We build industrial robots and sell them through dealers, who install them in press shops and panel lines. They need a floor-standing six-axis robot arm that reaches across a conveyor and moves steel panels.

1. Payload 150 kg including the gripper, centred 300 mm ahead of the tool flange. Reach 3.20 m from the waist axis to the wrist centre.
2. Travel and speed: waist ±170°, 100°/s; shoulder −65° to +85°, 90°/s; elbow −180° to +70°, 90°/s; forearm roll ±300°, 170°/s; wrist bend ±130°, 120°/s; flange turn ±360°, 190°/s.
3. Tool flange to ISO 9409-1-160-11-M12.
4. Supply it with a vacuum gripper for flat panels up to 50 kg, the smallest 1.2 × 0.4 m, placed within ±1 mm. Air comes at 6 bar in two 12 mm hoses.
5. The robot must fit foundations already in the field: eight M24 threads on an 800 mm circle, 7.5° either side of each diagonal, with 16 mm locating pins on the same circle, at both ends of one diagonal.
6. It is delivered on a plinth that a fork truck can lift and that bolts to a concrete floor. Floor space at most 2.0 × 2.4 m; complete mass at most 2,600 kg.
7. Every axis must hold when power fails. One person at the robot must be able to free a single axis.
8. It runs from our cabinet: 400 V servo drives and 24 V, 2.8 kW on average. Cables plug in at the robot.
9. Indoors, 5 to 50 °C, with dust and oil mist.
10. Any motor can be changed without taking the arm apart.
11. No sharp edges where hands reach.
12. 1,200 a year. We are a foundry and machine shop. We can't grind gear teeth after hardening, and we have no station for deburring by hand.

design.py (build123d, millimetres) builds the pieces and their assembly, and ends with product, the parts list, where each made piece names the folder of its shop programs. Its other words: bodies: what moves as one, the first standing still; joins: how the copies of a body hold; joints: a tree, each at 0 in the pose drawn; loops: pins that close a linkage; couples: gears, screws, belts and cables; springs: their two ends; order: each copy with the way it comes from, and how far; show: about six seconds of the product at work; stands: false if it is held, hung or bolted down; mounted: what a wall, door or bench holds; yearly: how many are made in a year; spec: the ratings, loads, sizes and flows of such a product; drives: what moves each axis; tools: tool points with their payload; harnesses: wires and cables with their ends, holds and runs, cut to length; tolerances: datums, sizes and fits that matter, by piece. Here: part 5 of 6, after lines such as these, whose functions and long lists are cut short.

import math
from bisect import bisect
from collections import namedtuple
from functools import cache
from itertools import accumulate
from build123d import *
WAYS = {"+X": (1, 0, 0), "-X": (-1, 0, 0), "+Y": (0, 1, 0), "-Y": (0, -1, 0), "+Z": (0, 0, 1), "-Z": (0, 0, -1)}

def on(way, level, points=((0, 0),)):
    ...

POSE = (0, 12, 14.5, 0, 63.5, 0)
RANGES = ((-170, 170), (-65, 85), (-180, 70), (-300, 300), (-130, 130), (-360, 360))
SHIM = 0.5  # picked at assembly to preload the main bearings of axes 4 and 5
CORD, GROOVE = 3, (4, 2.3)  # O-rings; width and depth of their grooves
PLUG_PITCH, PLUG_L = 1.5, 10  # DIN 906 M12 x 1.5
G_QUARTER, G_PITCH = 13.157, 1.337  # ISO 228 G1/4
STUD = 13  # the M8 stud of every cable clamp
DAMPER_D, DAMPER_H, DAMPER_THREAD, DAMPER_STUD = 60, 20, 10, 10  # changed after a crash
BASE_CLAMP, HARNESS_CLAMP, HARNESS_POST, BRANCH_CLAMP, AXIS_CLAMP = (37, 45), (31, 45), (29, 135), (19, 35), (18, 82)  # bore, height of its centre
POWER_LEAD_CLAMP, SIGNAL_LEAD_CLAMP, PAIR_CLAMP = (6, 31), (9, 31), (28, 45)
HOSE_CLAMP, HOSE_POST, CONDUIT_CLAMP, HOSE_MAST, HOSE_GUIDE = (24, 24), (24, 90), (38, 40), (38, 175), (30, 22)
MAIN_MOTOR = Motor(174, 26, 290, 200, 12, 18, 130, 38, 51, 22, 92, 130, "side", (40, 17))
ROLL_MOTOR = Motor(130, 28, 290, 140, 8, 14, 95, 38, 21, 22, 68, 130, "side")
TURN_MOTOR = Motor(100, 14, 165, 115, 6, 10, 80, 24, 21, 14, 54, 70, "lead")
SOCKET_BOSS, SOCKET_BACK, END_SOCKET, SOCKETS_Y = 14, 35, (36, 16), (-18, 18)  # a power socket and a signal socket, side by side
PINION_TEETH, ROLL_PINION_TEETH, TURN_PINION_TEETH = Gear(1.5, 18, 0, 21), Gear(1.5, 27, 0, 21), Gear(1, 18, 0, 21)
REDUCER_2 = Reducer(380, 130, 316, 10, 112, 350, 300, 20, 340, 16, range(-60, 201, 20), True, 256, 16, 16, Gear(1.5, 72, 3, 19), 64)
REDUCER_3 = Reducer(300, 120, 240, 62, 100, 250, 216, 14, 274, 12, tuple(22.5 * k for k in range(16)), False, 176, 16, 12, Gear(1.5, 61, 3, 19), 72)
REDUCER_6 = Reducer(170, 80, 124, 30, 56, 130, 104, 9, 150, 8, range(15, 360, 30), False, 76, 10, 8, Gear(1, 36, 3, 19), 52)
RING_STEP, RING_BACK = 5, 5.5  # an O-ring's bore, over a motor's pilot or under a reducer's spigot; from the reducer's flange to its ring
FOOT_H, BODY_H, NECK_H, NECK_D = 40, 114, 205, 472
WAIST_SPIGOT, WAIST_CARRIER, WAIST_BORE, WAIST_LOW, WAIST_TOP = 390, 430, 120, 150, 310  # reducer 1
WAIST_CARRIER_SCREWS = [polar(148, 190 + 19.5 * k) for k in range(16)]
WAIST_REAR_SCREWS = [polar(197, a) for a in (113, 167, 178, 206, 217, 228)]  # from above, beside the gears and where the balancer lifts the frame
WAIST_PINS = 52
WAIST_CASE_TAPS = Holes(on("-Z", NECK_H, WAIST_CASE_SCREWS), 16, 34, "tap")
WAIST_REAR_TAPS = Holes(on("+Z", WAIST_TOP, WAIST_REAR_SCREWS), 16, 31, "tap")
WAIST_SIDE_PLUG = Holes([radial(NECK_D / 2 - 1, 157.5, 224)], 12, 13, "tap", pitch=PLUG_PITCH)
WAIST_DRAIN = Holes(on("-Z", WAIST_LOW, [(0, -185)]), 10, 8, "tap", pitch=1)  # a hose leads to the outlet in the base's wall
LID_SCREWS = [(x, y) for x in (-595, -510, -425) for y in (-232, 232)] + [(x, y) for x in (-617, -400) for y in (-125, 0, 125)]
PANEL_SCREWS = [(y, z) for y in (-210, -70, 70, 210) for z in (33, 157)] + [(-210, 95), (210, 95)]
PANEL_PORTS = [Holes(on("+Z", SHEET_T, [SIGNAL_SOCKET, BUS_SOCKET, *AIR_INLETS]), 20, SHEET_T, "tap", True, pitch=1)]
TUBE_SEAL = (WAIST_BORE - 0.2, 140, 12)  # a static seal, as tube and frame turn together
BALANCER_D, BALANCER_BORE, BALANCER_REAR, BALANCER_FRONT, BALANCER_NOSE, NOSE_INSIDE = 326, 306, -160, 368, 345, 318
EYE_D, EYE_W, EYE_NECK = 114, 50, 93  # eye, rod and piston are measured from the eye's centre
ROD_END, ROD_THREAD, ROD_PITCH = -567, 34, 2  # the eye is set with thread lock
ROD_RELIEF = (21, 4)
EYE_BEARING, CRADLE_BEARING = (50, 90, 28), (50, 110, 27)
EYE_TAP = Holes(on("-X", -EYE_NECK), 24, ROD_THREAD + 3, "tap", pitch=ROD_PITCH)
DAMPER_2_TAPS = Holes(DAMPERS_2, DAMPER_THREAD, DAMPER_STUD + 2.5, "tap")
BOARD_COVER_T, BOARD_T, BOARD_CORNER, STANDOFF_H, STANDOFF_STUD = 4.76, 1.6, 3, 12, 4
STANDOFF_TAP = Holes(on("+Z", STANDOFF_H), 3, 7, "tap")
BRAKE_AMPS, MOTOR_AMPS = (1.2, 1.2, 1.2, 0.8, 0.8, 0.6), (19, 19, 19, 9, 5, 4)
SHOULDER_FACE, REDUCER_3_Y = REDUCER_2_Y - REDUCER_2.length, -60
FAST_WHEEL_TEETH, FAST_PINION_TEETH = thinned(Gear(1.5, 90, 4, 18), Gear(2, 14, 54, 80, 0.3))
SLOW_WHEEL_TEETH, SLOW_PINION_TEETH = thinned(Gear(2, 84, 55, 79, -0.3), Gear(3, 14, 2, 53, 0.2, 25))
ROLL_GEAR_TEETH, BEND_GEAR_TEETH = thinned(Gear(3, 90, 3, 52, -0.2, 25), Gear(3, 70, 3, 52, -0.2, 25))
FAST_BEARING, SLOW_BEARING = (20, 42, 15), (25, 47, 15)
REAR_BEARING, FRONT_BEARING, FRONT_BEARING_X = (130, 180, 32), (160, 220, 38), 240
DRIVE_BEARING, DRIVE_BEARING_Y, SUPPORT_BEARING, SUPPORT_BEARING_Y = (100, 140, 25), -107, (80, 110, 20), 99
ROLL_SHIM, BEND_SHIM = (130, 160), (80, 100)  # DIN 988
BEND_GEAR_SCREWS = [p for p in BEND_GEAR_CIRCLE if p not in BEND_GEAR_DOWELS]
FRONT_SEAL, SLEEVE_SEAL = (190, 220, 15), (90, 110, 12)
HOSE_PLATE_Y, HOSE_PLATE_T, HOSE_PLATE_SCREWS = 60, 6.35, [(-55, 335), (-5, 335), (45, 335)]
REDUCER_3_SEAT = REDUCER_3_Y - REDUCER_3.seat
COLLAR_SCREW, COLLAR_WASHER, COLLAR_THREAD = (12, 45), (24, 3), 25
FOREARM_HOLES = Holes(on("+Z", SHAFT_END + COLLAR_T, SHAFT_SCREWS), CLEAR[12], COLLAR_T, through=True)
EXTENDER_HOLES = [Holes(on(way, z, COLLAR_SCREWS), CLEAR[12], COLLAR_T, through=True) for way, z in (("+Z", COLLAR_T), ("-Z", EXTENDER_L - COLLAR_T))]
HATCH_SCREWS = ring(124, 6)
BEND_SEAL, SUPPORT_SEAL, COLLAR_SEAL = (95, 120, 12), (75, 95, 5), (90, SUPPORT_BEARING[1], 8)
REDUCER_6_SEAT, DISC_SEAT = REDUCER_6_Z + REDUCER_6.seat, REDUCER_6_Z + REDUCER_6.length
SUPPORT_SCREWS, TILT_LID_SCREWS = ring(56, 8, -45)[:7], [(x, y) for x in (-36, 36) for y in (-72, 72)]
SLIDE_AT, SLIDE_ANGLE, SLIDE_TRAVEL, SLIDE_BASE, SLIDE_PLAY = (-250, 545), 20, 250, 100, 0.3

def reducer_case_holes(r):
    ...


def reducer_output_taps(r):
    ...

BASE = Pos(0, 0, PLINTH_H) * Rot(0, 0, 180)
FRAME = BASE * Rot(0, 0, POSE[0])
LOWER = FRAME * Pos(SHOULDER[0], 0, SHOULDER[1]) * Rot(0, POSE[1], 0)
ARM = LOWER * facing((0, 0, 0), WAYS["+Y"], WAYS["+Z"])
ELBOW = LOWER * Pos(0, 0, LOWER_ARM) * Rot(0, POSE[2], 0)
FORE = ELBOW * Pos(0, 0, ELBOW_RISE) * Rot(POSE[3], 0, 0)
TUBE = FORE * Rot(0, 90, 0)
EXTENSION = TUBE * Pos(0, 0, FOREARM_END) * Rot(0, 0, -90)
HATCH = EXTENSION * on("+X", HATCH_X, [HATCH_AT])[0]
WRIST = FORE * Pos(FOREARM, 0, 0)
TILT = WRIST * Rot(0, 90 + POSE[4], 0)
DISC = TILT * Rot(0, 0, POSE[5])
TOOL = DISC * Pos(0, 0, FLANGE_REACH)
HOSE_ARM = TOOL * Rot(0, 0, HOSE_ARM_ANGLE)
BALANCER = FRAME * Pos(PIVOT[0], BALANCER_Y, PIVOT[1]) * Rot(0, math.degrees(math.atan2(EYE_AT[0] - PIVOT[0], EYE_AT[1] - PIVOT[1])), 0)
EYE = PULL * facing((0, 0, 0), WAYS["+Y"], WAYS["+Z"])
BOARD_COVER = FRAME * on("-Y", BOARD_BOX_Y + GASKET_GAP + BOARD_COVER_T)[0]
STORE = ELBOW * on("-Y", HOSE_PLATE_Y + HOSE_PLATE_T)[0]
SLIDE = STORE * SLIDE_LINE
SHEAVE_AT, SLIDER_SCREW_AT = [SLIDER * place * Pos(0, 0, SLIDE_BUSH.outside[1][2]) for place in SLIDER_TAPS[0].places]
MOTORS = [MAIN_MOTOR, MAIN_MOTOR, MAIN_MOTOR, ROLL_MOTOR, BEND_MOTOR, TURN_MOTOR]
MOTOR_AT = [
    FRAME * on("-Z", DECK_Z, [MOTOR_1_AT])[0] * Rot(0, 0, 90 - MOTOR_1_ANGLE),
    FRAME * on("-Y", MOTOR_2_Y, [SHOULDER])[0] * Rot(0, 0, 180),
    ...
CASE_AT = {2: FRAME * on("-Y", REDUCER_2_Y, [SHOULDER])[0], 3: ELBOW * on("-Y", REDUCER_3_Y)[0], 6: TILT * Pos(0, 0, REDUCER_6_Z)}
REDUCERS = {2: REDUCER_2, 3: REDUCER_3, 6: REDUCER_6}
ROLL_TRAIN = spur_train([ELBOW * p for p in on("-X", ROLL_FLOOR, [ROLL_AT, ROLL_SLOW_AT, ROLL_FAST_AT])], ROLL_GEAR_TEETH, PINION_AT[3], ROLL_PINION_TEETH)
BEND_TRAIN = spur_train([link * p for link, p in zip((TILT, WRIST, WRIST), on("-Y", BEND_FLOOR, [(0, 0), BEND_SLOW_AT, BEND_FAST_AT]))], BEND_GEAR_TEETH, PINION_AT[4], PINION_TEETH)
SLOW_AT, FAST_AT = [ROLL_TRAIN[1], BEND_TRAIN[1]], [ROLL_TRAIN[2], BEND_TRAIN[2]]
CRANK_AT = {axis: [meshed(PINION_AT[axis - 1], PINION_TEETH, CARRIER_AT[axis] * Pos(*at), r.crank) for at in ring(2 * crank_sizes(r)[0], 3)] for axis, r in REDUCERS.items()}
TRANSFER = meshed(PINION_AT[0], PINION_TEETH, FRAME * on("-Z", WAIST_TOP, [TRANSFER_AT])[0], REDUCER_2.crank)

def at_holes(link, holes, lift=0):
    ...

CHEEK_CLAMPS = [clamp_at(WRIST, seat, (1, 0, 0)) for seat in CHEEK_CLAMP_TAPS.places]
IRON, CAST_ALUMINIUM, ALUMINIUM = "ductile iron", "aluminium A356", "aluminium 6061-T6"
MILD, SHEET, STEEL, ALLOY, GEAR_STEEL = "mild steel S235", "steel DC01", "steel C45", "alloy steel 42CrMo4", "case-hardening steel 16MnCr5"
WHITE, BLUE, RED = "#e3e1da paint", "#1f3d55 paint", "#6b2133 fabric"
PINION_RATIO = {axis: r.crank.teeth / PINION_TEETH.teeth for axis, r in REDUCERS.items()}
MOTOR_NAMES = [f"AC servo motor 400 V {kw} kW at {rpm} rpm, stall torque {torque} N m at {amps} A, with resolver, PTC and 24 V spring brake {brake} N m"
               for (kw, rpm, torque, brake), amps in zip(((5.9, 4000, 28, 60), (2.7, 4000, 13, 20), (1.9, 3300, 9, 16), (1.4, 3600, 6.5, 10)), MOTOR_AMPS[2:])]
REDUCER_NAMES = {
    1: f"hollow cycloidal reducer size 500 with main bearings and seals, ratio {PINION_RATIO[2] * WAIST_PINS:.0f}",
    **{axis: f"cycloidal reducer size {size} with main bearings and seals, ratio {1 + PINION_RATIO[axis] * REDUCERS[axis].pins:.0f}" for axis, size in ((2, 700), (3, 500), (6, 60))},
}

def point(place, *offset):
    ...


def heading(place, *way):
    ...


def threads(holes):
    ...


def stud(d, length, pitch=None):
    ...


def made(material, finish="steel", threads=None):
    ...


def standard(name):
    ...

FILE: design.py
def unit(name, grams, finish="steel", material=ALLOY, threads=None):
    return {"bought": name, "grams": grams} | made(material, finish, threads)


def bearing(kind, size, rating, filled):
    """One ring of a rolling bearing; filled is its share of the bearing's room."""
    bore, d, width = size
    return unit(f"{kind}, {bore} x {d} x {width}, {rating} kN", round(0.0062 * filled * (d * d - bore * bore) * width), "ground steel", "bearing steel 100Cr6")


def seal(size):
    return unit("rotary shaft seal {} x {} x {}, type A, nbr".format(*size), round(0.9 * size[0]), "black rubber", "rubber NBR")


def shim(size):
    return unit("shim washer DIN988 {} x {} x {}".format(*size, SHIM), round(0.0062 * (size[1] ** 2 - size[0] ** 2) * SHIM, 1), material=STEEL)


def o_ring(bore):
    return {"bought": f"ORING {bore}x{CORD}", "finish": "black rubber", "material": "rubber NBR"}


def clamp(size, finish="zinc steel"):
    return unit("lined two-part cable clamp {} mm on an M8 stem of {} mm, thread lock".format(*size), 2 * size[0] + size[1], finish, MILD, stud(8, STUD))


PLUG = unit("headless sealing plug M12 x 1.5 with hexagon socket 6, precoated", 7, "zinc steel", MILD, stud(12, PLUG_L, PLUG_PITCH))
WASHER_SCREW = unit("hexagon socket cap screw M12 x 45 10.9 with captive hardened washer 24 x 3", 63, "zinc steel", threads=stud(12, COLLAR_SCREW[1] - COLLAR_WASHER[1]))
GASKET = made("rubber NBR", "black rubber")
# Each piece, and the body that each of its copies moves with.
PIECES = {
    "Plinth side": (made(MILD, BLUE), ["base"] * 2),
    "Plinth web": (made(MILD, BLUE), ["base"] * 2),
    "Plinth rib": (made(MILD, BLUE), ["base"] * 2),
    "Plinth foot": (made(MILD, BLUE), ["base"] * 4),
    "Fork tube": (made(MILD, BLUE), ["base"] * 2),
    "Bed plate": (made(MILD, "#4a4644 paint"), ["base"]),
    "Deck": (made(MILD, "#f6f3f1 paint"), ["base"] * 2),
    "Base": (made(IRON, WHITE), ["base"]),
    "Guide pin": (unit("round locating pin 16 x 70 on a 12 shank", 83), ["base"]),
    "Diamond pin": (unit("diamond locating pin 16 x 70 on a 12 shank", 63), ["base"]),
    "Anchor washer": (standard("ISO7089 M24"), ["base"] * 8),
    "Anchor bolt": (standard("ISO4017 M24x80"), ["base"] * 8),
    "Stop pin": (made(ALLOY, WHITE), ["base"]),
    "Stop screw, thread lock": (standard("ISO4026 M10x25"), ["base"]),
    "Earth stud": (unit("earth stud M6 with toothed collar and lock nut", 10, "brass", "brass C360", stud(6, 10)), ["base"]),
    "Box lid": (made(SHEET, WHITE), ["base"]),
    "Box lid screw": (standard("ISO4762 M6x12"), ["base"] * len(LID_SCREWS)),
    "Lid gasket": (GASKET, ["base"]),
    "Connector gasket": (GASKET, ["base"]),
    "Connector plate": (made("stainless steel 304", "stainless steel"), ["base"]),
    "Connector plate screw": (standard("ISO4762 M6x12"), ["base"] * len(PANEL_SCREWS)),
    "Power socket": (unit("heavy-duty modular bulkhead connector, 32 crimp contacts and a leading PE contact, 500 V, 40 A on the nine largest", 320, "aluminium", "aluminium A380"), ["base"]),
    "Power socket screw": (standard("ISO4762 M4x12"), ["base"] * 4),
    "Round socket": (unit("M23 panel receptacle, 12 crimp contacts", 60, "nickel", "brass C360", stud(20, 14, 1)), ["base"] * 2),
    "Air inlet": (unit("bulkhead push-in fitting for 12 mm hose", 55, "nickel", "brass C360", stud(20, 20, 1)), ["base"] * 2),
    "Power socket nut": (standard("ISO4032 M4"), ["base"] * 4),
    "Panel nut": (unit("panel lock nut M20 x 1", 8, "nickel", "brass C360", threads(PANEL_PORTS[0]._replace(places=on("+Z", 5), depth=5))), ["base"] * 4),
    "Earth bar": (unit("brass earth bar with 14 screw terminals for 6 mm2", 190, "brass", "brass C360"), ["base"]),
    "Earth bar screw": (standard("ISO4762 M4x12"), ["base"] * 2),
    "Earth bar nut": (standard("ISO4032 M4"), ["base"] * 2),
    "Reducer 1 case": (unit(REDUCER_NAMES[1], 52000, WHITE, threads=threads(WAIST_CASE_TAPS) + threads(WAIST_DRAIN) + threads(WAIST_SIDE_PLUG)), ["base"]),
    "Reducer 1 carrier": (unit(REDUCER_NAMES[1], 72000, threads=threads(WAIST_REAR_TAPS)), ["frame"]),
    "Reducer 1 transfer gear": (unit(REDUCER_NAMES[1], 1700), ["crank 1a"]),
    "Reducer 1 case screw": (standard("ISO4762 M16x70 12.9"), ["base"] * 16),
    "Reducer 1 carrier screw": (standard("ISO4762 M16x140 12.9"), ["frame"] * len(WAIST_CARRIER_SCREWS)),
    "Reducer 1 rear screw": (standard("ISO4762 M16x60 12.9"), ["frame"] * len(WAIST_REAR_SCREWS)),
    "Reducer 1 O-ring": (o_ring(WAIST_CARRIER - RING_STEP), ["frame"]),
    "Drain fitting": (unit("push-in fitting M10 x 1 for 8 mm hose", 14, "nickel", "brass C360", stud(10, 6, 1)), ["base"]),
    "Drain outlet": (unit("oil drain valve M16 x 1.5 with cap, for 8 mm hose", 60, "nickel", "brass C360", stud(16, 21, PLUG_PITCH)), ["base"]),
    "Cable tube": (made(STEEL, "blackened steel"), ["frame"]),
    "Cable tube seal": (seal((WAIST_BORE, *TUBE_SEAL[1:])), ["frame"]),
    "Frame": (made(IRON, WHITE), ["frame"]),
    "Main motor case": (unit(MOTOR_NAMES[0], 6500, WHITE, "aluminium A380"), ["frame", "frame", "elbow"]),
    "Main motor stator": (unit(MOTOR_NAMES[0], 10000, "copper", "copper"), ["frame", "frame", "elbow"]),
    "Main motor rotor": (unit(MOTOR_NAMES[0], 7000), ["rotor 1", "rotor 2", "rotor 3"]),
    "Main motor brake": (unit(MOTOR_NAMES[0], 3200, "blackened steel"), ["frame", "frame", "elbow"]),
    "Main motor resolver": (unit(MOTOR_NAMES[0], 300), ["frame", "frame", "elbow"]),
    "Roll motor case": (unit(MOTOR_NAMES[1], 3200, WHITE, "aluminium A380"), ["elbow"]),
    "Roll motor stator": (unit(MOTOR_NAMES[1], 5200, "copper", "copper"), ["elbow"]),
    "Roll motor rotor": (unit(MOTOR_NAMES[1], 3900), ["rotor 4"]),
    "Roll motor brake": (unit(MOTOR_NAMES[1], 1400, "blackened steel"), ["elbow"]),
    "Roll motor resolver": (unit(MOTOR_NAMES[1], 300), ["elbow"]),
    "Bend motor case": (unit(MOTOR_NAMES[2], 2200, "black paint", "aluminium A380"), ["forearm"]),
    "Bend motor stator": (unit(MOTOR_NAMES[2], 3300, "copper", "copper"), ["forearm"]),
    "Bend motor rotor": (unit(MOTOR_NAMES[2], 2500), ["rotor 5"]),
    "Bend motor brake": (unit(MOTOR_NAMES[2], 1200, "blackened steel"), ["forearm"]),
    "Bend motor resolver": (unit(MOTOR_NAMES[2], 300), ["forearm"]),
    "Turn motor case": (unit(MOTOR_NAMES[3], 1200, "black paint", "aluminium A380"), ["tilt"]),
    "Turn motor stator": (unit(MOTOR_NAMES[3], 1900, "copper", "copper"), ["tilt"]),
    "Turn motor rotor": (unit(MOTOR_NAMES[3], 1400), ["rotor 6"]),
    "Turn motor brake": (unit(MOTOR_NAMES[3], 700, "blackened steel"), ["tilt"]),
    "Turn motor resolver": (unit(MOTOR_NAMES[3], 300), ["tilt"]),
    "Main motor screw": (standard("ISO4762 M12x40"), ["frame"] * 8 + ["elbow"] * 4),
    "Wrist motor screw": (standard("ISO4762 M8x25"), ["elbow"] * 4 + ["forearm"] * 4),
    "Turn motor screw": (standard("ISO4762 M6x20"), ["tilt"] * 4),
    "Main motor O-ring": (o_ring(MAIN_MOTOR.pilot + RING_STEP), ["frame", "frame", "elbow"]),
    "Wrist motor O-ring": (o_ring(ROLL_MOTOR.pilot + RING_STEP), ["elbow", "forearm"]),
    "Turn motor O-ring": (o_ring(TURN_MOTOR.pilot + RING_STEP), ["tilt"]),
    "Pinion": (made(GEAR_STEEL), ["rotor 1", "rotor 2", "rotor 3", "rotor 5"]),
    "Roll pinion": (made(GEAR_STEEL), ["rotor 4"]),
    "Turn pinion": (made(GEAR_STEEL), ["rotor 6"]),
    "Board cover": (made(MILD, WHITE), ["frame"]),
    "Board gasket": (GASKET, ["frame"]),
    "Board cover screw": (standard("ISO4762 M6x16"), ["frame"] * 8),
    "Standoff": (unit("hexagon standoff M3 x 12, male-female, brass", 3, "brass", "brass C360", stud(3, STANDOFF_STUD) + threads(STANDOFF_TAP)), ["frame"] * 10),
    "Brake board": (made("FR4", "green"), ["frame"]),
    "Measuring board": (made("FR4", "green"), ["frame"]),
    "Board screw": (standard("ISO4762 M3x6"), ["frame"] * 10),
    "Brake button": (unit("sealed push button for board mounting, momentary, 24 V 2 A", 3, "black plastic", "PBT-GF30"), ["frame"] * 6),
    "Button guard": (made("aluminium 5052-H32", "black paint"), ["frame"]),
    "Button seal": (GASKET, ["frame"]),
    "Button guard screw": (standard("ISO4762 M4x12"), ["frame"] * 2),
    "Backup battery": (unit("primary lithium backup battery 7.2 V with fuse and JST XH socket", 70, "black plastic", "ABS"), ["frame"]),
    "Backup battery screw": (standard("ISO4762 M4x12"), ["frame"] * 2),
    "Reducer 2 case": (unit(REDUCER_NAMES[2], 34000, WHITE, threads=threads(reducer_case_holes(REDUCER_2))), ["frame"]),
    "Reducer 2 carrier": (unit(REDUCER_NAMES[2], 50000, threads=threads(reducer_output_taps(REDUCER_2))), ["lower arm"]),
    "Reducer 2 crank": (unit(REDUCER_NAMES[2], 1700), ["crank 2a", "crank 2b", "crank 2c"]),
    "Reducer 2 case screw": (standard("ISO4762 M16x90 12.9"), ["frame"] * 14),
    "Reducer 2 O-ring": (o_ring(REDUCER_2.spigot - RING_STEP), ["frame"]),
    "Lower arm": (dict(made(IRON, WHITE), inside="dark grey paint"), ["lower arm"]),
    "Shoulder screw": (standard("ISO4762 M16x60 12.9"), ["lower arm"] * 16),
    "Elbow screw": (standard("ISO4762 M16x60 12.9"), ["lower arm"] * 12),
    "Damper": (unit("solid polyurethane buffer 60 x 20, 95 Shore A, on a steel plate with M10 stud, 75 kN", 130, "black rubber", "TPU", stud(DAMPER_THREAD, DAMPER_STUD)), ["frame", "frame", "lower arm", "lower arm"]),
    "Cradle ear": (made(IRON, WHITE), ["frame"] * 2),
    "Cradle screw": (standard("ISO4762 M16x80 12.9"), ["frame"] * 6),
    "Cradle bearing outer ring": (bearing("sealed ball bearing 6310", CRADLE_BEARING, 62, 0.25), ["frame"] * 2),
    "Cradle bearing inner ring": (bearing("sealed ball bearing 6310", CRADLE_BEARING, 62, 0.45), ["balancer"] * 2),
    "Balancer housing": (made(IRON, WHITE), ["balancer"]),
    "End plate": (made(MILD, WHITE), ["balancer"]),
    "End plate screw, thread lock": (standard("ISO4762 M12x40"), ["balancer"] * 10),
    "Rear cap": (made(ALUMINIUM, WHITE), ["balancer"]),
    "Rear cap screw": (standard("ISO4762 M6x16"), ["balancer"] * 4),
    "Guide sleeve": (made(STEEL, WHITE), ["balancer"]),
    "Guide sleeve screw": (standard("ISO4762 M8x25"), ["balancer"] * 6),
    "Rod bush": (unit("wrapped composite bush 60 x 65 x 40", 150, "bronze", "phosphor bronze"), ["balancer"] * 2),
    "Rod wiper": (unit("rod wiper seal 60 x 70 x 7, nbr", 12, "black rubber", "rubber NBR"), ["balancer"]),
    "Outer spring": (made("spring steel", "blackened steel"), ["balancer"]),
    "Middle spring": (made("spring steel", "blackened steel"), ["balancer"]),
    "Inner spring": (made("spring steel", "blackened steel"), ["balancer"]),
    "Core spring": (made("spring steel", "blackened steel"), ["balancer"]),
    "Piston": (made(IRON, "cast iron"), ["rod"]),
    "Piston screw": (standard("ISO4762 M12x50"), ["rod"] * 4),
    "Pull rod": (made(ALLOY, "chrome", [{"male": True, "d": 24, "pitch": ROD_PITCH, "from": [0, 0, ROD_RELIEF[1] - EYE_NECK], "to": [0, 0, ROD_THREAD - EYE_NECK]}]), ["rod"]),
    "Rod eye": (made(IRON, WHITE, threads(EYE_TAP)), ["rod"]),
    "Eye bearing outer ring": (bearing("sealed spherical roller bearing BS2-2210-2RS", EYE_BEARING, 107, 0.25), ["rod"]),
    "Eye bearing inner ring": (bearing("sealed spherical roller bearing BS2-2210-2RS", EYE_BEARING, 107, 0.45), ["lower arm"]),
    "Eye circlip": (unit("bore circlip DIN 472 90 x 3, groove 93.5 x 3.15", 40, "blackened steel", "spring steel"), ["rod"]),
    "Eye shaft": (made(ALLOY, "blackened steel"), ["lower arm"]),
    "Eye end disc": (made(STEEL, "blackened steel"), ["lower arm"]),
    "Eye screw, thread lock": (standard("ISO4762 M12x130"), ["lower arm"]),
    "Reducer 3 case": (unit(REDUCER_NAMES[3], 17000, WHITE), ["elbow"]),
    "Reducer 3 carrier": (unit(REDUCER_NAMES[3], 25000, threads=threads(reducer_output_taps(REDUCER_3))), ["lower arm"]),
    "Reducer 3 crank": (unit(REDUCER_NAMES[3], 900), ["crank 3a", "crank 3b", "crank 3c"]),
    "Reducer 3 case screw": (standard("ISO4762 M12x60 12.9"), ["elbow"] * 16),
    "Reducer 3 O-ring": (o_ring(REDUCER_3.spigot - RING_STEP), ["elbow"]),
    "Elbow housing": (made(IRON, WHITE), ["elbow"]),
    "Rear bearing outer ring": (bearing("taper roller bearing 32926", REAR_BEARING, 200, 0.25), ["elbow"]),
    "Rear bearing inner ring": (bearing("taper roller bearing 32926", REAR_BEARING, 200, 0.45), ["forearm"]),
    "Front bearing outer ring": (bearing("taper roller bearing 32932", FRONT_BEARING, 280, 0.25), ["elbow"]),
    "Front bearing inner ring": (bearing("taper roller bearing 32932", FRONT_BEARING, 280, 0.45), ["forearm"]),
    "Front seal": (seal(FRONT_SEAL), ["elbow"]),
    "Arm shaft": (made(IRON, WHITE), ["forearm"]),
    "Wear ring": (made(ALLOY, "blackened steel"), ["forearm"]),
    "Cable sleeve": (made(STEEL, "blackened steel"), ["forearm"]),
    "Roll shim": (shim(ROLL_SHIM), ["forearm"]),
    "Roll gear": (made(GEAR_STEEL), ["forearm"]),
    "Roll gear screw": (standard("ISO4762 M10x35 12.9"), ["forearm"] * 12),
    "Slow shaft": (made(GEAR_STEEL), ["slow 4", "slow 5"]),
    "Slow wheel": (made(GEAR_STEEL), ["slow 4", "slow 5"]),
    "Fast shaft": (made(GEAR_STEEL), ["fast 4", "fast 5"]),
    "Fast wheel": (made(GEAR_STEEL), ["fast 4", "fast 5"]),
    "Slow key": (unit("parallel key DIN6885 A 8 x 7 x 25, steel C45", 10, material=STEEL), ["slow 4", "slow 5"]),
    "Fast key": (unit("parallel key DIN6885 A 6 x 6 x 14, steel C45", 4, material=STEEL), ["fast 4", "fast 5"]),
    "Slow bearing outer ring": (bearing("taper roller bearing 32005", SLOW_BEARING, 27, 0.25), ["elbow", "elbow", "forearm", "forearm"]),

    "Slow bearing inner ring": (bearing("taper roller bearing 32005", SLOW_BEARING, 27, 0.45), ["slow 4", "slow 4", "slow 5", "slow 5"]),
    "Fast bearing outer ring": (bearing("taper roller bearing 32004", FAST_BEARING, 24, 0.25), ["elbow", "elbow", "forearm", "forearm"]),
    "Fast bearing inner ring": (bearing("taper roller bearing 32004", FAST_BEARING, 24, 0.45), ["fast 4", "fast 4", "fast 5", "fast 5"]),
    "Roll gear cover": (made(CAST_ALUMINIUM, WHITE), ["elbow"]),
    "Slow thrust disc": (made(ALLOY), ["elbow", "forearm"]),
    "Fast thrust disc": (made(ALLOY), ["elbow", "forearm"]),
    "Preload screw": (unit("flat-point set screw M12 x 1.5 x 10 with hexagon socket 6, precoated with sealing thread lock", 7, "blackened steel", threads=stud(12, PLUG_L, PLUG_PITCH)), ["elbow", "elbow", "forearm", "forearm"]),
    "Roll cover screw": (standard("ISO4762 M6x20"), ["elbow"] * 12),
    "Cable sleeve seal": (seal(SLEEVE_SEAL), ["elbow"]),
    "Cover dowel": (standard("ISO2338 6x18"), ["elbow", "elbow", "forearm", "forearm"]),
    "Forearm": (made(CAST_ALUMINIUM, WHITE), ["forearm"]),
    "Forearm screw": (WASHER_SCREW, ["forearm"] * 12),
    "Extender": (made(CAST_ALUMINIUM, WHITE), ["forearm"]),
    "Extender screw": (WASHER_SCREW, ["forearm"] * 12),
    "Collar dowel": (standard("ISO2338 10x20"), ["forearm"] * 3),
    "Hatch gasket": (GASKET, ["forearm"]),
    "Hatch cover": (made("aluminium 5052-H32", WHITE), ["forearm"]),
    "Hatch screw": (standard("ISO4762 M6x12"), ["forearm"] * len(HATCH_SCREWS)),
    "Wrist grommet": (unit("split sealing grommet for a 70 mm hole and six cables", 100, "black rubber", "rubber NBR"), ["forearm"]),
    "Wrist screw": (WASHER_SCREW, ["forearm"] * 12),
    "Wrist fork": (made(IRON, WHITE), ["forearm"]),
    "Bend gear cover": (made(CAST_ALUMINIUM, WHITE), ["forearm"]),
    "Bend cover screw": (standard("ISO4762 M6x50"), ["forearm"] * 14),
    "Wrist cover": (made(CAST_ALUMINIUM, WHITE), ["forearm"]),
    "Wrist gasket": (GASKET, ["forearm"]),
    "Wrist cover screw": (standard("ISO4762 M6x20"), ["forearm"] * 8),
    "Blanking screw": (standard("ISO4762 M8x12"), ["forearm"] * 2),
    "Drive bearing outer ring": (bearing("taper roller bearing 32920", DRIVE_BEARING, 120, 0.25), ["forearm"]),
    "Drive bearing inner ring": (bearing("taper roller bearing 32920", DRIVE_BEARING, 120, 0.45), ["tilt"]),
    "Support bearing outer ring": (bearing("taper roller bearing 32916", SUPPORT_BEARING, 75, 0.25), ["forearm"]),
    "Support bearing inner ring": (bearing("taper roller bearing 32916", SUPPORT_BEARING, 75, 0.45), ["tilt"]),
    "Trunnion seal": (seal(BEND_SEAL), ["forearm"]),
    "Support seal": (seal(SUPPORT_SEAL), ["forearm"]),
    "Collar seal": (seal(COLLAR_SEAL), ["forearm"]),
    "Blanking plug": (unit("rubber blanking plug for a 20 mm hole", 7, "black rubber", "rubber NBR"), ["forearm"] * 2),
    "Tilt housing": (made(IRON, WHITE), ["tilt"]),
    "Drive trunnion": (made(ALLOY), ["tilt"]),
    "Bend gear": (made(GEAR_STEEL), ["tilt"]),
    "Bend gear screw": (standard("ISO4762 M10x80 12.9"), ["tilt"] * len(BEND_GEAR_SCREWS)),
    "Bend gear dowel": (unit("hardened dowel pin with M6 extraction thread ISO8735 12 m6 x 80", 68, "ground steel", "bearing steel 100Cr6"), ["tilt"] * 2),
    "Support trunnion": (made(ALLOY), ["tilt"]),
    "Bend shim": (shim(BEND_SHIM), ["tilt"]),
    "Support screw": (standard("ISO4762 M8x50 12.9"), ["tilt"] * len(SUPPORT_SCREWS)),
    "Tilt lid": (made(SHEET, WHITE), ["tilt"]),
    "Tilt gasket": (GASKET, ["tilt"]),
    "Tilt lid screw": (standard("ISO4762 M6x12"), ["tilt"] * 4),
    "Reducer 6 case": (unit(REDUCER_NAMES[6], 4000, "dark grey paint"), ["tilt"]),
    "Reducer 6 carrier": (unit(REDUCER_NAMES[6], 3400, threads=threads(reducer_output_taps(REDUCER_6))), ["flange"]),
    "Reducer 6 crank": (unit(REDUCER_NAMES[6], 150), ["crank 6a", "crank 6b", "crank 6c"]),
    "Reducer 6 case screw": (standard("ISO4762 M8x40 12.9"), ["tilt"] * 12),
    "Reducer 6 O-ring": (o_ring(REDUCER_6.spigot - RING_STEP), ["tilt"]),
    "Tool flange": (made(ALLOY, "blackened steel"), ["flange"]),
    "Tool flange dowel": (standard("ISO2338 8x16"), ["flange"]),
    "Tool flange screw, thread lock": (standard("ISO4762 M10x25 12.9"), ["flange"] * 8),
    "Tool pin": (standard("ISO2338 12x32"), ["flange"]),
    "Hose arm": (made(MILD, "zinc steel"), ["flange"]),
    "Gripper adapter": (made(ALUMINIUM, "aluminium"), ["flange"]),
    "Adapter screw": (standard("ISO4762 M12x40"), ["flange"] * 6),
    "Gripper beam": (made("aluminium 6063-T6", "aluminium"), ["flange"]),
    "Beam screw": (standard("ISO4762 M10x65"), ["flange"] * 4),
    "Suction cup": (unit("flat vacuum pad for sheet metal, 100 mm, nitrile, on a G1/4 stem, 265 N", 110, "black rubber", "rubber NBR", stud(G_QUARTER, 10, G_PITCH)), ["flange"] * 12),
    "Gripper fitting": (unit("push-in fitting G1/4 for 12 mm hose", 30, "nickel", "brass C360", stud(G_QUARTER, 9, G_PITCH)), ["flange"] * 2),
    "Channel plug": (PLUG, ["flange"] * 4),
    "Cell plug": (unit("ribbed insert for a 22 x 28 opening", 3, "grey plastic", "LDPE"), ["flange"] * 4),
    "Oil plug": (PLUG, ["base"] + ["frame"] * 3 + ["elbow"] * 5 + ["forearm"] * 2 + ["tilt"] * 2 + ["frame"] * 2 + ["elbow"]),
    "Base clamp": (clamp(BASE_CLAMP), ["base"]),
    "Harness clamp": (clamp(HARNESS_CLAMP), ["frame", "lower arm", "lower arm", "elbow"]),
    "Harness post": (clamp(HARNESS_POST), ["frame"]),
    "Power cable clamp": (clamp(PAIR_CLAMP), ["frame"] * 2),
    "Lead grommet": (unit("split strain-relief grommet for a 32 mm hole and two 5 mm cables", 35, "white rubber", "rubber NBR"), ["frame"] * 2),
    "Grommet": (unit("split rubber grommet for a 70 mm hole and a 24 mm bundle", 95, "black rubber", "rubber NBR"), ["frame"]),
    "Lead clamp": (clamp(POWER_LEAD_CLAMP), ["forearm"]),
    "Signal lead clamp": (clamp(SIGNAL_LEAD_CLAMP), ["forearm"]),
    "Branch clamp": (clamp(BRANCH_CLAMP), ["elbow"] * 2),
    "Forearm clamp": (clamp(AXIS_CLAMP), ["forearm"]),
    "Hose clamp": (clamp(HOSE_CLAMP), ["base", "elbow"]),
    "Conduit clamp": (clamp(CONDUIT_CLAMP), ["lower arm", "lower arm", "elbow", "forearm", "flange"]),
    "Hose post": (clamp(HOSE_POST, "black paint"), ["frame"]),
    "Hose mast": (clamp(HOSE_MAST, "black paint"), ["frame"]),
    "Clamp nut": (standard("ISO4032 M8"), ["flange", "elbow", "elbow"]),
    "Hose plate": (made(MILD, "black paint"), ["elbow"]),
    "Hose plate screw, thread lock": (standard("ISO4762 M10x25"), ["elbow"] * 3),
    "Hose guide": (unit("two-part polyamide sliding guide ring 30 mm on an M8 stem", 50, "black plastic", MILD, stud(8, STUD)), ["elbow"]),
    "Hose slider": (made(MILD, "zinc steel"), ["hose slider"]),
    "Slide bush": (unit("sintered bronze flanged bush ISO2795 10 x 16 x 10", 12, "bronze", "phosphor bronze"), ["hose slider"] * 2),
    "Slider screw, thread lock": (standard("ISO4762 M10x16"), ["hose slider"]),
    "Hose sheave": (unit("polyamide hose pulley 146 x 30 with a 12 mm plain bore", 380, "black plastic", "PA6"), ["hose sheave"]),
    "Sheave axle": (unit("shoulder screw ISO7379 12 x 30, M10, thread lock", 52, "blackened steel", threads=stud(10, 16)), ["hose slider"]),
    "Spring post": (unit("headed anchor post M6 x 30 for an extension spring, thread lock", 11, "zinc steel", STEEL, stud(6, 6)), ["elbow", "hose slider"]),
    "Return spring": (made("spring steel", "blackened steel"), ["elbow"]),
    "Left hood": (made("fabric", RED), ["elbow"]),
    "Right hood": (made("fabric", RED), ["elbow"]),
    "Vacuum ejector": (unit("two-circuit vacuum ejector with valves, vacuum switches and bus node, 24 V 6 W", 1600, "dark grey paint", "aluminium A380"), ["elbow"]),
    "Pressure regulator": (unit("twin pressure regulator for 12 mm hose, 0.5 to 10 bar", 550, "#8c2437 plastic", "aluminium A380"), ["elbow"]),
    "Valve screw": (standard("ISO4762 M6x16"), ["elbow"] * 4),
}


def every(*pieces):
    return [f"{name}-{k + 1}" for name in pieces for k in range(len(PIECES[name][1]))]


def some(name, *numbers):
    return [f"{name}-{k}" for k in numbers]


def rings(name, *numbers):
    return some(f"{name} outer ring", *numbers) + some(f"{name} inner ring", *numbers)


BODIES = {}
for piece, (_, carriers) in PIECES.items():
    for copy, carrier in zip(every(piece), carriers):
        BODIES.setdefault(carrier, []).append(copy)

# ---------------------------------------------------------------- joints and drives
LINKS = ["base", "frame", "lower arm", "elbow", "forearm", "tilt", "flange"]
AXES = ["waist", "shoulder", "elbow", "wrist roll", "wrist bend", "flange turn"]
MOTOR_COPIES = [("Main", 1), ("Main", 2), ("Main", 3), ("Roll", 1), ("Bend", 1), ("Turn", 1)]
PINIONS = ["Pinion-1", "Pinion-2", "Pinion-3", "Roll pinion-1", "Pinion-4", "Turn pinion-1"]
# Rated and peak torque after the gearing, and speed; the gripper is part of the payload.
# The balancer takes 4600 N m off the shoulder at 35 degrees and 8200 N m at 85, which leaves the drive 5500 N m at most.
RATINGS = [(4900, 11400, 100), (5700, 16000, 90), (4900, 11000, 90), (1135, 2600, 170), (1135, 2600, 120), (570, 1400, 190)]


def motor(axis, *parts):
    size, number = MOTOR_COPIES[axis - 1]
    return [f"{size} motor {part}-{number}" for part in parts or ("case", "stator", "rotor", "brake", "resolver")]


def hinge(name, parent, place, way=(0, 0, 1), moves=None):
    return {"name": name, "type": "hinge", "on": parent, "moves": moves or name, "at": point(place), "axis": heading(place, *way)}


def gears(follows, drive, follower, driver, ratio):
    return {"follows": follows, "drive": drive, "ratio": ratio, "between": [follower, driver]}


AXIS_AT = [(FRAME * Pos(0, 0, NECK_H), "+Z"), (LOWER * Pos(0, SHOULDER_FACE + 60, 0), "+Y"), (ELBOW * Pos(0, REDUCER_3_SEAT, 0), "+Y"), (FORE, "+X"), (WRIST, "+Y"), (DISC * Pos(0, 0, REDUCER_6_SEAT), "+Z")]
JOINTS = [hinge(AXES[k], LINKS[k], place, WAYS[way], LINKS[k + 1]) | {"range": [end - POSE[k] for end in RANGES[k]]} for k, (place, way) in enumerate(AXIS_AT)]
# With the gripper on, the flange turns freely only up to 90 degrees of bend.
JOINTS += [hinge(f"rotor {k + 1}", parent, MOTOR_AT[k]) for k, parent in enumerate(("frame", "frame", "elbow", "elbow", "forearm", "tilt"))]
JOINTS.append(hinge("crank 1a", "frame", TRANSFER))
COUPLES = [
    gears("crank 1a", AXES[0], "Reducer 1 transfer gear-1", "Reducer 1 carrier-1", WAIST_PINS) | {"unit": True},
    gears("rotor 1", "crank 1a", PINIONS[0], "Reducer 1 transfer gear-1", -PINION_RATIO[2]),
]
# The cranks orbit with their carrier, which adds one turn of the motor for each turn of the joint.
for axis, carrier, output, sense in ((2, "lower arm", "carrier", 1), (3, "lower arm", "case", -1), (6, "flange", "carrier", -1)):
    pins, cranks = REDUCERS[axis].pins, every(f"Reducer {axis} crank")
    for letter, place, crank in zip("abc", CRANK_AT[axis], cranks):
        JOINTS.append(hinge(f"crank {axis}{letter}", carrier, place))
        COUPLES.append(gears(f"crank {axis}{letter}", AXES[axis - 1], crank, f"Reducer {axis} {output}-1", sense * pins) | {"unit": True})
    COUPLES.append(gears(f"rotor {axis}", f"crank {axis}a", PINIONS[axis - 1], cranks[0], -PINION_RATIO[axis] - 1 / pins))
for k, axis, parent, name, gear, pinion in ((1, 4, "elbow", "Roll gear-1", ROLL_GEAR_TEETH, ROLL_PINION_TEETH), (2, 5, "forearm", "Bend gear-1", BEND_GEAR_TEETH, PINION_TEETH)):
    JOINTS += [hinge(f"slow {axis}", parent, SLOW_AT[k - 1]), hinge(f"fast {axis}", parent, FAST_AT[k - 1])]
    COUPLES += [
        gears(f"slow {axis}", AXES[axis - 1], f"Slow shaft-{k}", name, gear.teeth / SLOW_PINION_TEETH.teeth),
        gears(f"fast {axis}", f"slow {axis}", f"Fast shaft-{k}", f"Slow wheel-{k}", -SLOW_WHEEL_TEETH.teeth / FAST_PINION_TEETH.teeth),
        gears(f"rotor {axis}", f"fast {axis}", PINIONS[axis - 1], f"Fast wheel-{k}", -FAST_WHEEL_TEETH.teeth / pinion.teeth),
    ]
JOINTS += [
    hinge("balancer swing", "frame", BALANCER, WAYS["+Y"], "balancer") | {"range": [-15, 27]},
    {"name": "balancer stroke", "type": "slide", "on": "balancer", "moves": "rod", "at": point(BALANCER, 0, 0, NOSE_INSIDE), "axis": heading(BALANCER), "range": [-9, 252]},
    {"name": "hose slide", "type": "slide", "on": "elbow", "moves": "hose slider", "at": point(SLIDE, 0, 0, HOSE_PLATE_T / 2), "axis": heading(SLIDE, 1, 0, 0), "range": [0, SLIDE_TRAVEL]},
    hinge("hose sheave", "hose slider", SHEAVE_AT * Pos(0, 0, 15)),
]

# ---------------------------------------------------------------- joins
# Pinions, wheels and bearings are shrunk on or in, and the two cable tubes set with retaining compound
# Flange sealant closes the screw holes of reducer 1, the gear covers and the drive trunnion; it is left undrawn
PRESSED = [
    ("Cable tube-1", "Reducer 1 carrier-1"), ("Cable tube seal-1", "Frame-1"), ("Eye shaft-1", "Lower arm-1"),
    ("Front seal-1", "Elbow housing-1"), ("Cable sleeve-1", "Arm shaft-1"), ("Cable sleeve seal-1", "Roll gear cover-1"), ("Trunnion seal-1", "Wrist fork-1"), ("Tool pin-1", "Tool flange-1"),
    *[(part, "Frame-1") for part in every("Grommet", "Lead grommet")], *[(part, "Wrist fork-1") for part in every("Support seal", "Collar seal", "Blanking plug")],
    ("Wrist grommet-1", "Extender-1"), ("Wear ring-1", "Arm shaft-1"), ("Tool flange dowel-1", "Reducer 6 carrier-1"),
    *zip(every("Collar dowel"), every("Arm shaft", "Forearm", "Extender")), *[(pin, "Tilt housing-1") for pin in every("Bend gear dowel")],
    *[(pin, "Bed plate-1") for pin in every("Guide pin", "Diamond pin")], *[(plug, "Gripper beam-1") for plug in every("Cell plug")],
    *[(pinion, motor(k + 1, "rotor")[0]) for k, pinion in enumerate(PINIONS)],
    *[(part, "Guide sleeve-1") for part in every("Rod bush", "Rod wiper")],
    *zip(every("Cover dowel"), ["Elbow housing-1"] * 2 + ["Wrist fork-1"] * 2),
    *zip(every("Slow wheel", "Fast wheel", "Slow key", "Fast key"), every("Slow shaft", "Fast shaft") * 2),
    *[(inner, "Balancer housing-1") for inner in every("Cradle bearing inner ring")],
    *zip(rings("Eye bearing", 1), every("Rod eye", "Eye shaft")),
    *zip(rings("Rear bearing", 1) + rings("Front bearing", 1), every("Elbow housing", "Arm shaft") * 2),
    *zip(rings("Drive bearing", 1) + rings("Support bearing", 1), every("Wrist fork", "Drive trunnion", "Wrist fork", "Support trunnion")),
    *[pair for stage in ("Slow", "Fast") for pair in zip(rings(f"{stage} bearing", 1, 2, 3, 4), every("Elbow housing", "Roll gear cover", "Wrist fork", "Bend gear cover") + some(f"{stage} shaft", 1, 1, 2, 2))],
]
# The plinth is MAG welded with fillets.
WELDED = [(a, b) for a in every("Plinth web", "Plinth rib", "Fork tube") for b in every("Plinth side")] + [("Bed plate-1", web) for web in every("Plinth web", "Plinth rib")]
WELDED += zip(every("Plinth foot"), some("Plinth rib", 1, 1, 2, 2))
JOINS = [[*pair, "press"] for pair in PRESSED] + [[*pair, "weld"] for pair in WELDED]
JOINS += [[deck, web, "rests"] for deck in every("Deck") for web in every("Plinth web", "Plinth rib")]
JOINS.append(["Eye circlip-1", "Rod eye-1", "snap"])
JOINS += [[button, "Brake board-1", "solder"] for button in every("Brake button")]
JOINS += [[hood, "Hose plate-1", "glue"] for hood in every("Left hood", "Right hood")]  # a sewn cover on glued hook-and-loop tape


# ---------------------------------------------------------------- order of assembly
def put(copies, link=None, way="+Z", travel=150):
    copies = copies if isinstance(copies, list) else [copies] if copies[0] == "@" else every(copies)
    return {"put": copies} | ({"from": heading(link, *WAYS[way]), "travel": travel} if link else {})


def led_in(copies, link, *moves):
    return {"put": copies, "path": [[round(b - a, 3) for a, b in zip(point(link), point(link, *move))] for move in moves]}


def from_the_side(name, link, holes, lift):
    """Screws that come in toward a link's axis and then go down their holes."""
    return [led_in([copy], link, tuple(Plane(p).z_dir * lift), (p.position.X, p.position.Y, 0)) for copy, p in zip(every(name), holes.places)]


def group(name, *steps):
    return {"group": name, "steps": list(steps)}


def fit_motor(axis, screws):
    place, ring_copy = MOTOR_AT[axis - 1], every("Main motor O-ring", "Wrist motor O-ring", "Turn motor O-ring")[axis - 1]
    return [group(f"motor {axis}", put(motor(axis)), put([ring_copy], place, "+Z", 60), put([PINIONS[axis - 1]], place, "+Z", 50)), put(f"@motor {axis}", place, "-Z", 290), put(screws, place, "-Z", 330)]


def fit_reducer(axis):
    name, place = f"Reducer {axis}", CASE_AT[axis]
    return [group(name.lower(), put(every(f"{name} case", f"{name} carrier", f"{name} crank")), put(f"{name} O-ring", place, "-Z", 70)), put(f"@{name.lower()}", place)]


def fit_train(k, floor, gear):
    """The cones are pressed onto their shafts on the bench. The wheels overlap them, so both stages and the gear are meshed in a jig and lowered together."""
    stages = [group(f"{stage} stage {k}", put(some(f"{stage} shaft", k)), put(some(f"{stage} key", k), place, "+X", 30), put(some(f"{stage} wheel", k), place, side, 50),
                    put(some(f"{stage} bearing inner ring", 2 * k - 1), place, "-Z", 30), put(some(f"{stage} bearing inner ring", 2 * k), place, "+Z", 30))
              for stage, place, side in (("Fast", FAST_AT[k - 1], "-Z"), ("Slow", SLOW_AT[k - 1], "+Z"))]
    meshed = [led_in(parts, Location(), tuple(0.4 * (place.position - SLOW_AT[k - 1].position))) for parts, place in (([f"@Fast stage {k}"], FAST_AT[k - 1]), (every(gear), floor))]
    return [group(f"gear train {k}", *stages, put(f"@Slow stage {k}"), *meshed), put(f"@gear train {k}", floor, "+Z", 170), put(f"{gear} screw", floor, "+Z", 170)]


def cups(number):
    return [f"{stage} bearing outer ring-{number}" for stage in ("Fast", "Slow")]


def fit_cover(k, floor, cover, *seals):
    """The thrust discs and the upper cups go on with the cover; the bearings are preloaded last."""
    inside = [put(parts, floor, "-Z") for parts in (*seals, [f"Fast thrust disc-{k}", f"Slow thrust disc-{k}"], cups(2 * k))]
    return [group(f"gear cover {k}", put(f"{cover} gear cover"), *inside), put(f"@gear cover {k}", floor), put(f"{cover} cover screw", floor), put(some("Preload screw", 2 * k - 1, 2 * k), floor)]


ORDER = [
    put(some("Plinth side", 1)), put(every("Plinth web", "Plinth rib", "Fork tube"), BASE, "-Y"), put(some("Plinth foot", 1, 2), BASE, "-X", 40), put(some("Plinth foot", 3, 4), BASE, "+X", 40),
    put(some("Plinth side", 2), BASE, "-Y"), put("Bed plate", BASE), put("Deck", BASE), put(every("Guide pin", "Diamond pin"), BASE),
    group("waist", put("Base"), put(every("Reducer 1 case", "Reducer 1 carrier", "Reducer 1 transfer gear"), BASE), put("Reducer 1 case screw", BASE, "-Z", 260),
          put("Reducer 1 O-ring", BASE, "+Z", 40), put(some("Oil plug", 1), BASE * WAIST_SIDE_PLUG.places[0], "+Z", 30), put("Drain fitting", BASE, "-Z", 170), put("Drain outlet", BASE, "-Y", 60),
          put("Cable tube", BASE, "-Z", 360), put("Stop pin", BASE), put("Stop screw, thread lock", BASE, "+Y", 40), put("Earth stud", BASE, "+Z", 175),
          group("frame", put("Frame"), put("Cable tube seal", BASE, "-Z", 110)), put("@frame", BASE),
          put("Reducer 1 carrier screw", BASE, "-Z", 350), put("Reducer 1 rear screw", BASE, "+Z", 200)),
    put("@waist", BASE), *[led_in(every(name)[k:k + 4], BASE, (0, 0, 105), (0, side * 900, 0)) for name in ("Anchor washer", "Anchor bolt") for k, side in ((0, 1), (4, -1))],
    put(["Base clamp-1", "Hose clamp-1"], BASE, "+Z", 175), put(["Harness clamp-1", *some("Oil plug", 14, 15)], FRAME, "+Z", 60),
    put(["Power cable clamp-1", *every("Hose post", "Lead grommet")], FRAME, "-X", 40), put("Harness post", FRAME, "-X", 40), put(["Grommet-1", "Power cable clamp-2"], FRAME, "-Y", 30),
    *[put([damper], place, "+Z", 30) for damper, place in zip(every("Damper"), at_holes(FRAME, DAMPER_2_TAPS))],
    *fit_reducer(2), put(every("Reducer 2 case screw") + some("Oil plug", 2, 3, 4), FRAME, "+Y", 280),
    group("lower arm", put("Lower arm"), put(some("Damper", 3), ARM, "-Y", 30), put(some("Damper", 4), ARM, "+Y", 30), put(some("Conduit clamp", 1, 2), ARM, "-Z", 40),
          led_in(some("Harness clamp", 2), ARM, (0, 0, 30), (-250, -40, 0), (0, 0, -160)), led_in(some("Harness clamp", 3), ARM, (0, 0, 22), (220, 0, 0), (0, 0, -140))),
    put("@lower arm", FRAME, "-Y"), put("Shoulder screw", FRAME, "-Y", 270),
    *fit_motor(1, some("Main motor screw", 1, 2, 3, 4)), *fit_motor(2, some("Main motor screw", 5, 6, 7, 8)),
    group("upper arm", put("Elbow housing"), put(cups(1), ELBOW, "-X"), put(some("Oil plug", 5, 6), ELBOW, "+Y"), put(some("Oil plug", 9), ELBOW, "+X", 60),
          *fit_reducer(3), put("Reducer 3 case screw", ELBOW, "-Y"),
          put(rings("Front bearing", 1), ELBOW, "+X"), put("Front seal", ELBOW, "+X"),
          group("arm shaft", put("Arm shaft"), put("Wear ring", ELBOW, "-X", 450)), put("@arm shaft", ELBOW, "+X", 450), put(rings("Rear bearing", 1), ELBOW, "-X"),
          put("Roll shim", ELBOW, "-X"), put("Cable sleeve", ELBOW, "-X"), *fit_train(1, ROLL_TRAIN[0], "Roll gear"), put(some("Cover dowel", 1, 2), ELBOW, "-X"),
          *fit_cover(1, ROLL_TRAIN[0], "Roll", "Cable sleeve seal"),
          put("Branch clamp", ELBOW, "-X", 60), put(["Harness clamp-4", "Conduit clamp-3"], ELBOW, "+Z", 60)),
    put("@upper arm", ELBOW, "+Y"), put("Elbow screw", ELBOW, "-Y", 220), *fit_motor(3, some("Main motor screw", 9, 10, 11, 12)), *fit_motor(4, some("Wrist motor screw", 1, 2, 3, 4)),
    put(some("Oil plug", 16), ELBOW, "-Z", 60), put(some("Oil plug", 7, 8), ELBOW, "+X", 60),
    put(some("Collar dowel", 1), TUBE), put("Forearm", TUBE), *from_the_side("Forearm screw", TUBE, FOREARM_HOLES, 45), put(some("Conduit clamp", 4), FORE, "+Z", 40), put(some("Collar dowel", 2), TUBE),
    group("extender", put("Extender"), put("Wrist grommet", TUBE, "-Z", 450), led_in(every("Forearm clamp"), TUBE, (25, 0, 0), (0, 0, -350)), put(some("Collar dowel", 3), TUBE)),
    put("@extender", TUBE), *from_the_side("Extender screw", EXTENSION, EXTENDER_HOLES[0], 45),
    group("wrist", put("Wrist fork"), put(cups(3), WRIST, "-Y"), put(some("Oil plug", 10, 11), WRIST, "+Y", 60), put("Blanking screw", WRIST, "+X", 40),
          put("Blanking plug", WRIST, "+Y", 60), put("Trunnion seal", WRIST, "-Y"), put("Support seal", WRIST, "+Y"), put("Drive bearing outer ring", WRIST, "-Y"), put("Support bearing outer ring", WRIST, "+Y"),
          group("tilt unit", put("Tilt housing"), put(some("Oil plug", 12), TILT, "+X", 30), put(some("Oil plug", 13), TILT, "-X", 30), *fit_reducer(6), put("Reducer 6 case screw", TILT),
                *fit_motor(6, every("Turn motor screw")), put("Tilt gasket", TILT, "-Z", 40), put("Tilt lid", TILT, "-Z", 40), put("Tilt lid screw", TILT, "-Z", 40)),
          put("@tilt unit", TILT, "+Z", 280), group("drive trunnion", put("Drive trunnion"), put("Drive bearing inner ring", WRIST, "-Y", 40)), put("@drive trunnion", WRIST, "-Y"),
          group("support trunnion", put("Support trunnion"), put("Bend shim", WRIST, "-Y", 50), put("Support bearing inner ring", WRIST, "-Y", 50)), put("@support trunnion", WRIST, "+Y"),
          put("Support screw", WRIST, "+Y"), put("Collar seal", WRIST, "+Y"), put(every("Lead clamp", "Signal lead clamp"), WRIST, "+Y"),
          put("Bend gear dowel", WRIST, "-Y"), *fit_train(2, BEND_TRAIN[0], "Bend gear"), put(some("Cover dowel", 3, 4), WRIST, "-Y"), *fit_cover(2, BEND_TRAIN[0], "Bend"),
          *fit_motor(5, some("Wrist motor screw", 5, 6, 7, 8)), put("Tool flange dowel", TILT), put("Tool flange", TILT), put("Tool flange screw, thread lock", TILT)),
    put("@wrist", TUBE), *from_the_side("Wrist screw", EXTENSION, EXTENDER_HOLES[1], 45),
    group("balancer", put("Balancer housing"), put("Guide sleeve", BALANCER, "+Z", 200), put("Guide sleeve screw", BALANCER), put(some("Rod bush", 1), BALANCER, "+Z", 180), put(some("Rod bush", 2), BALANCER),
          put("Rod wiper", BALANCER), put(every("Outer spring", "Middle spring", "Inner spring", "Core spring"), BALANCER, "-Z", 540),
          group("piston and rod", put("Pull rod"), put("Piston", BALANCER, "-Z"), put("Piston screw", BALANCER, "-Z")), put("@piston and rod", BALANCER, "-Z", 610),
          # A press holds the piston against the springs until the end plate is on; four jack screws in the plate hold it while the eye is pinned, and then give way to the rear cap.
          put("End plate", BALANCER, "-Z"), put("End plate screw, thread lock", BALANCER, "-Z"),
          put("Rod eye", BALANCER), put(rings("Eye bearing", 1), EYE), put("Eye circlip", EYE), put(rings("Cradle bearing", 1), FRAME, "+Y"), put(rings("Cradle bearing", 2), FRAME, "-Y"),
          put(some("Cradle ear", 1), FRAME, "+Y"), put(some("Cradle ear", 2), FRAME, "-Y")),
    led_in(["@balancer"], FRAME, (0, 0, 3), (0, 14, 0), (-700, 0, 500)),
    *[led_in(every("Cradle screw")[k:k + 3], FRAME, (0, 0, -drop), (0, side * 400, 0)) for k, side, drop in ((0, 1, 95), (3, -1, 135))], put("Eye shaft", FRAME, "-Y"), put("Eye end disc", FRAME, "+Y", 20),
    put("Eye screw, thread lock", FRAME, "-Y"), put("Rear cap", BALANCER, "-Z"), put("Rear cap screw", BALANCER, "-Z"), put("Hose mast", FRAME, "+Z", 40),
    group("connector plate", put("Connector plate"), put(every("Power socket", "Round socket", "Air inlet"), BASE, "-X", 40), put("Power socket screw", BASE, "-X", 40),
          put("Earth bar", BASE, "+X", 40), put("Earth bar screw", BASE, "-X", 40), put(every("Power socket nut", "Panel nut", "Earth bar nut"), BASE, "+X", 40)),
    put("Connector gasket", BASE, "-X"), put("@connector plate", BASE, "-X"), put("Connector plate screw", BASE, "-X"),
    group("boards", put("Board cover"), put(every("Standoff", "Backup battery"), BOARD_COVER, "+Z", 40), put("Backup battery screw", BOARD_COVER, "+Z", 50),
          group("brake unit", put("Brake board"), put("Brake button", BOARD_COVER, "-Z", 20)), put("@brake unit", BOARD_COVER, "+Z", 60), put("Measuring board", BOARD_COVER, "+Z", 60),
          put("Board screw", BOARD_COVER, "+Z", 40), put("Button seal", BOARD_COVER, "-Z", 30), put("Button guard", BOARD_COVER, "-Z", 30), put("Button guard screw", BOARD_COVER, "-Z", 30)),
    put("Board gasket", FRAME, "+Y"), put("@boards", FRAME, "+Y"), put("Board cover screw", FRAME, "+Y"), put("Wrist gasket", WRIST, "+Y"), put("Wrist cover", WRIST, "+Y"), put("Wrist cover screw", WRIST, "+Y"),
    put("Hatch gasket", HATCH), put("Hatch cover", HATCH), put("Hatch screw", HATCH),
    put("Tool pin", TOOL), put("Hose arm", TOOL), put("Gripper adapter", TOOL), put("Adapter screw", TOOL), put(some("Conduit clamp", 5), HOSE_ARM, "+X", 40), put(some("Clamp nut", 1), HOSE_ARM, "-X", 20),
    group("gripper", put("Gripper beam"), put("Suction cup", TOOL), put("Gripper fitting", TOOL, "-Z", 40),
          *[put(some("Channel plug", *pair) + some("Cell plug", *pair), TOOL, way, 40) for pair, way in (((1, 2), "+Y"), ((3, 4), "-Y"))]),
    put("@gripper", TOOL), put("Beam screw", TOOL),
    group("hose store", put("Hose plate"), put(every("Vacuum ejector", "Pressure regulator"), STORE, "-Z"), put("Valve screw", STORE, "-Z"), put(["Hose clamp-2", "Hose guide-1"], STORE), put(some("Clamp nut", 2, 3), STORE, "-Z"),
          put("Slide bush", STORE), put("Hose slider", STORE, "-Z"), put("Slider screw, thread lock", STORE), put("Hose sheave", STORE), put("Sheave axle", STORE), put("Spring post", STORE, "-Z"), put("Return spring", STORE, "-Z")),
    put("@hose store", ELBOW), put("Hose plate screw, thread lock", ELBOW, "+Y", 60), put("Left hood", STORE, "-Z"), put("Right hood", STORE),
    put("Lid gasket", BASE, "+Z", 60), put("Box lid", BASE, "+Z", 60), put("Box lid screw", BASE, "+Z", 60),
]

# ---------------------------------------------------------------- wiring
# Supply rails, all but the release box's from the controller cabinet, which holds their fuses, and whose stop button cuts the drives and the brake line:
#   400 V three-phase from six drives, power socket -> one screened cable to each motor, 19 / 19 / 19 / 9 / 5 / 4 A
#   protective earth, the power socket's own leading PE contact -> earth bar on the connector plate -> the stud in the base, and each motor cable's earth core and screen
#   24 V 6 A standing and 24 V 6 A from the brake contactor, power socket -> brake board -> one cable to each brake; each has a 2 A fuse and a clamp that lets it close fast, and a button feeds only its own
#   with the cabinet dead, 24 V from the release box behind its own 6 A fuse, contacts 31 and 32 of the power socket -> brake board
#   PTC chain, power socket -> brake board -> each motor's sensor in its brake cable
#   24 V 0.3 A and RS-485, signal socket -> measuring board -> one screened cable to each resolver, 5 V rms; 7.2 V from the backup battery, in pulses, 0.3 mA on average
#   24 V 0.3 A and field bus, bus socket -> valves and vacuum switches of the ejector; air at 6 bar in two hoses beside it
def end(copy, by, place, at=(0, 0, 0), out="+Z", **more):
    return {"on": copy, "by": by, "at": point(place, *at), "out": heading(place, *WAYS[out])} | more


def held(copy, place, size):
    return {"by": copy, "at": point(place, 0, 0, size[1]), "along": heading(place, 1, 0, 0)}


def breakout(link, at, along):
    return {"at": point(link, *at), "along": heading(link, *along)}


def via(link, *points):
    return [point(link, *p) for p in points]


def run(*way, cover=None):
    return {"via": list(way), "cover": cover} if cover else list(way)


def motor_plug(axis, lead, **more):
    """Lead 0 is a motor's power, whose screen ends on the shell; lead 1 its brake, sensor and resolver, whose two cables enter through a two-hole seal."""
    m, y = MOTORS[axis - 1], SOCKETS_Y[lead]
    at, out = ((m.side / 2 + SOCKET_BOSS, y, SOCKET_BACK - m.length), "+X") if m.outlet == "side" else ((END_SOCKET[0], y, -m.length - END_SOCKET[1]), "-X")
    return end(motor(axis, "case")[0], f"M{m.sockets[lead]} {(6, 12)[lead]}", MOTOR_AT[axis - 1], at, out, keyed="coded insert", **more)


def wrist_plug(lead, side, mate):
    """Half of a sealed plug pair in the cable cheek: lead 0 is motor 6's power, lead 1 its brake, sensor and resolver."""
    return {"by": ("M12 power 5", "M17 12")[lead], "body": "forearm", "at": point(CHEEK_CLAMPS[lead], -115, 0, POWER_LEAD_CLAMP[1]), "out": heading(WRIST, side, 0, 0), "mates": mate}


def resolver_nets(axis):
    """Pins 1 to 7 of a resolver's plug on the measuring board: three pairs and the screen. Two axes share an exciter."""
    return [f"{winding}_{pole}" for winding in (f"SIN{axis}", f"COS{axis}", f"EXC{(axis + 1) // 2}") for pole in "AB"] + ["GND"]


def cable(kind, d, start, finish, cores):
    return {"kind": kind, "d": d, "from": start, "to": finish, "cores": [[net, str(a), str(b), colour, amps] for net, a, b, colour, amps in cores]}


PHASES = list(zip("UVW", ("brown", "black", "grey")))
POWER_CABLES = [(6, 13.9)] * 3 + [(2.5, 10.1)] + [(0.75, 7)] * 2  # section of a core, diameter
# Contacts of U, V and W in the six-pole M40 and M23 servo plugs and in the K-coded M12 of IEC 61076-2-111. Earth has each plug's leading PE contact.
PHASE_PINS = [("U", "V", "W")] * 3 + [(1, 2, 6)] * 2 + [(1, 2, 3)]


def motor_cables(axis):
    """Power, brake and resolver."""
    amps, brake, (size, d) = MOTOR_AMPS[axis - 1], BRAKE_AMPS[axis - 1], POWER_CABLES[axis - 1]
    power = [(f"{phase}{axis}", f"{phase}{axis}", pin, colour, amps) for pin, (phase, colour) in zip(PHASE_PINS[axis - 1], PHASES)] + [("PE", f"PE{axis}", "PE", "green-yellow", 0), ("PE", f"screen{axis}", "shell", "screen", 0)]
    brakes = [(f"PTC{axis - 1}", "white", 0.01), (f"BRAKE{axis}", "red", brake), ("GND", "blue", brake), (f"PTC{axis}", "violet", 0.01)]
    windings = zip(resolver_nets(axis), ("yellow", "green", "pink", "grey", "white", "brown", "screen"))
    return [cable(f"4x{size} screened robot cable for 360 degrees of twist a metre", d, "jackets", f"m{axis}", power),
            cable("4x0.34 robot cable", 5, f"brake{axis}", f"s{axis}", [(net, k, k, *core) for k, (net, *core) in enumerate(brakes, 1)]),
            cable("6x0.14 screened robot cable, twisted pairs", 5, f"resolver{axis}", f"s{axis}", [(net, k, 4 + k, colour, 0.05) for k, (net, colour) in enumerate(windings, 1)])]


def power_tails(axis):
    """Where a power cable's jacket ends in the base, its phases go on to the power socket, and its earth core and its sleeved screen to the earth bar."""
    size = POWER_CABLES[axis - 1][0]
    return [*[[f"{phase}{axis}", f"jackets.{phase}{axis}", f"power.{3 * axis - 3 + k}", f"{size} mm2 {colour} 600 V", MOTOR_AMPS[axis - 1]] for k, (phase, colour) in enumerate(PHASES, 1)],
            *[["PE", f"jackets.{core}{axis}", f"bar.{2 * axis + k}", f"{size} mm2 green-yellow"] for k, core in enumerate(("PE", "screen"), 1)]]


def pigtail(supply):
    """A motor's own lead, with the cores of the cable that it plugs into."""
    return supply | {"from": "motor", "to": "plug", "cores": [[net, pin, pin, colour, amps] for net, _, pin, colour, amps in supply["cores"]]}


def hoses(start, finish):
    return [{"kind": "blue PU hose 12x8", "d": 12, "from": f"{start}{k}", "to": f"{finish}{k}"} for k in (1, 2)]


BUS_CORES = [("+24V", 1, 1, "brown", 0.3), ("GND", 2, 2, "blue", 0.3), ("BUS_A", 3, 3, "white", 0.05), ("BUS_B", 4, 4, "black", 0.05)]
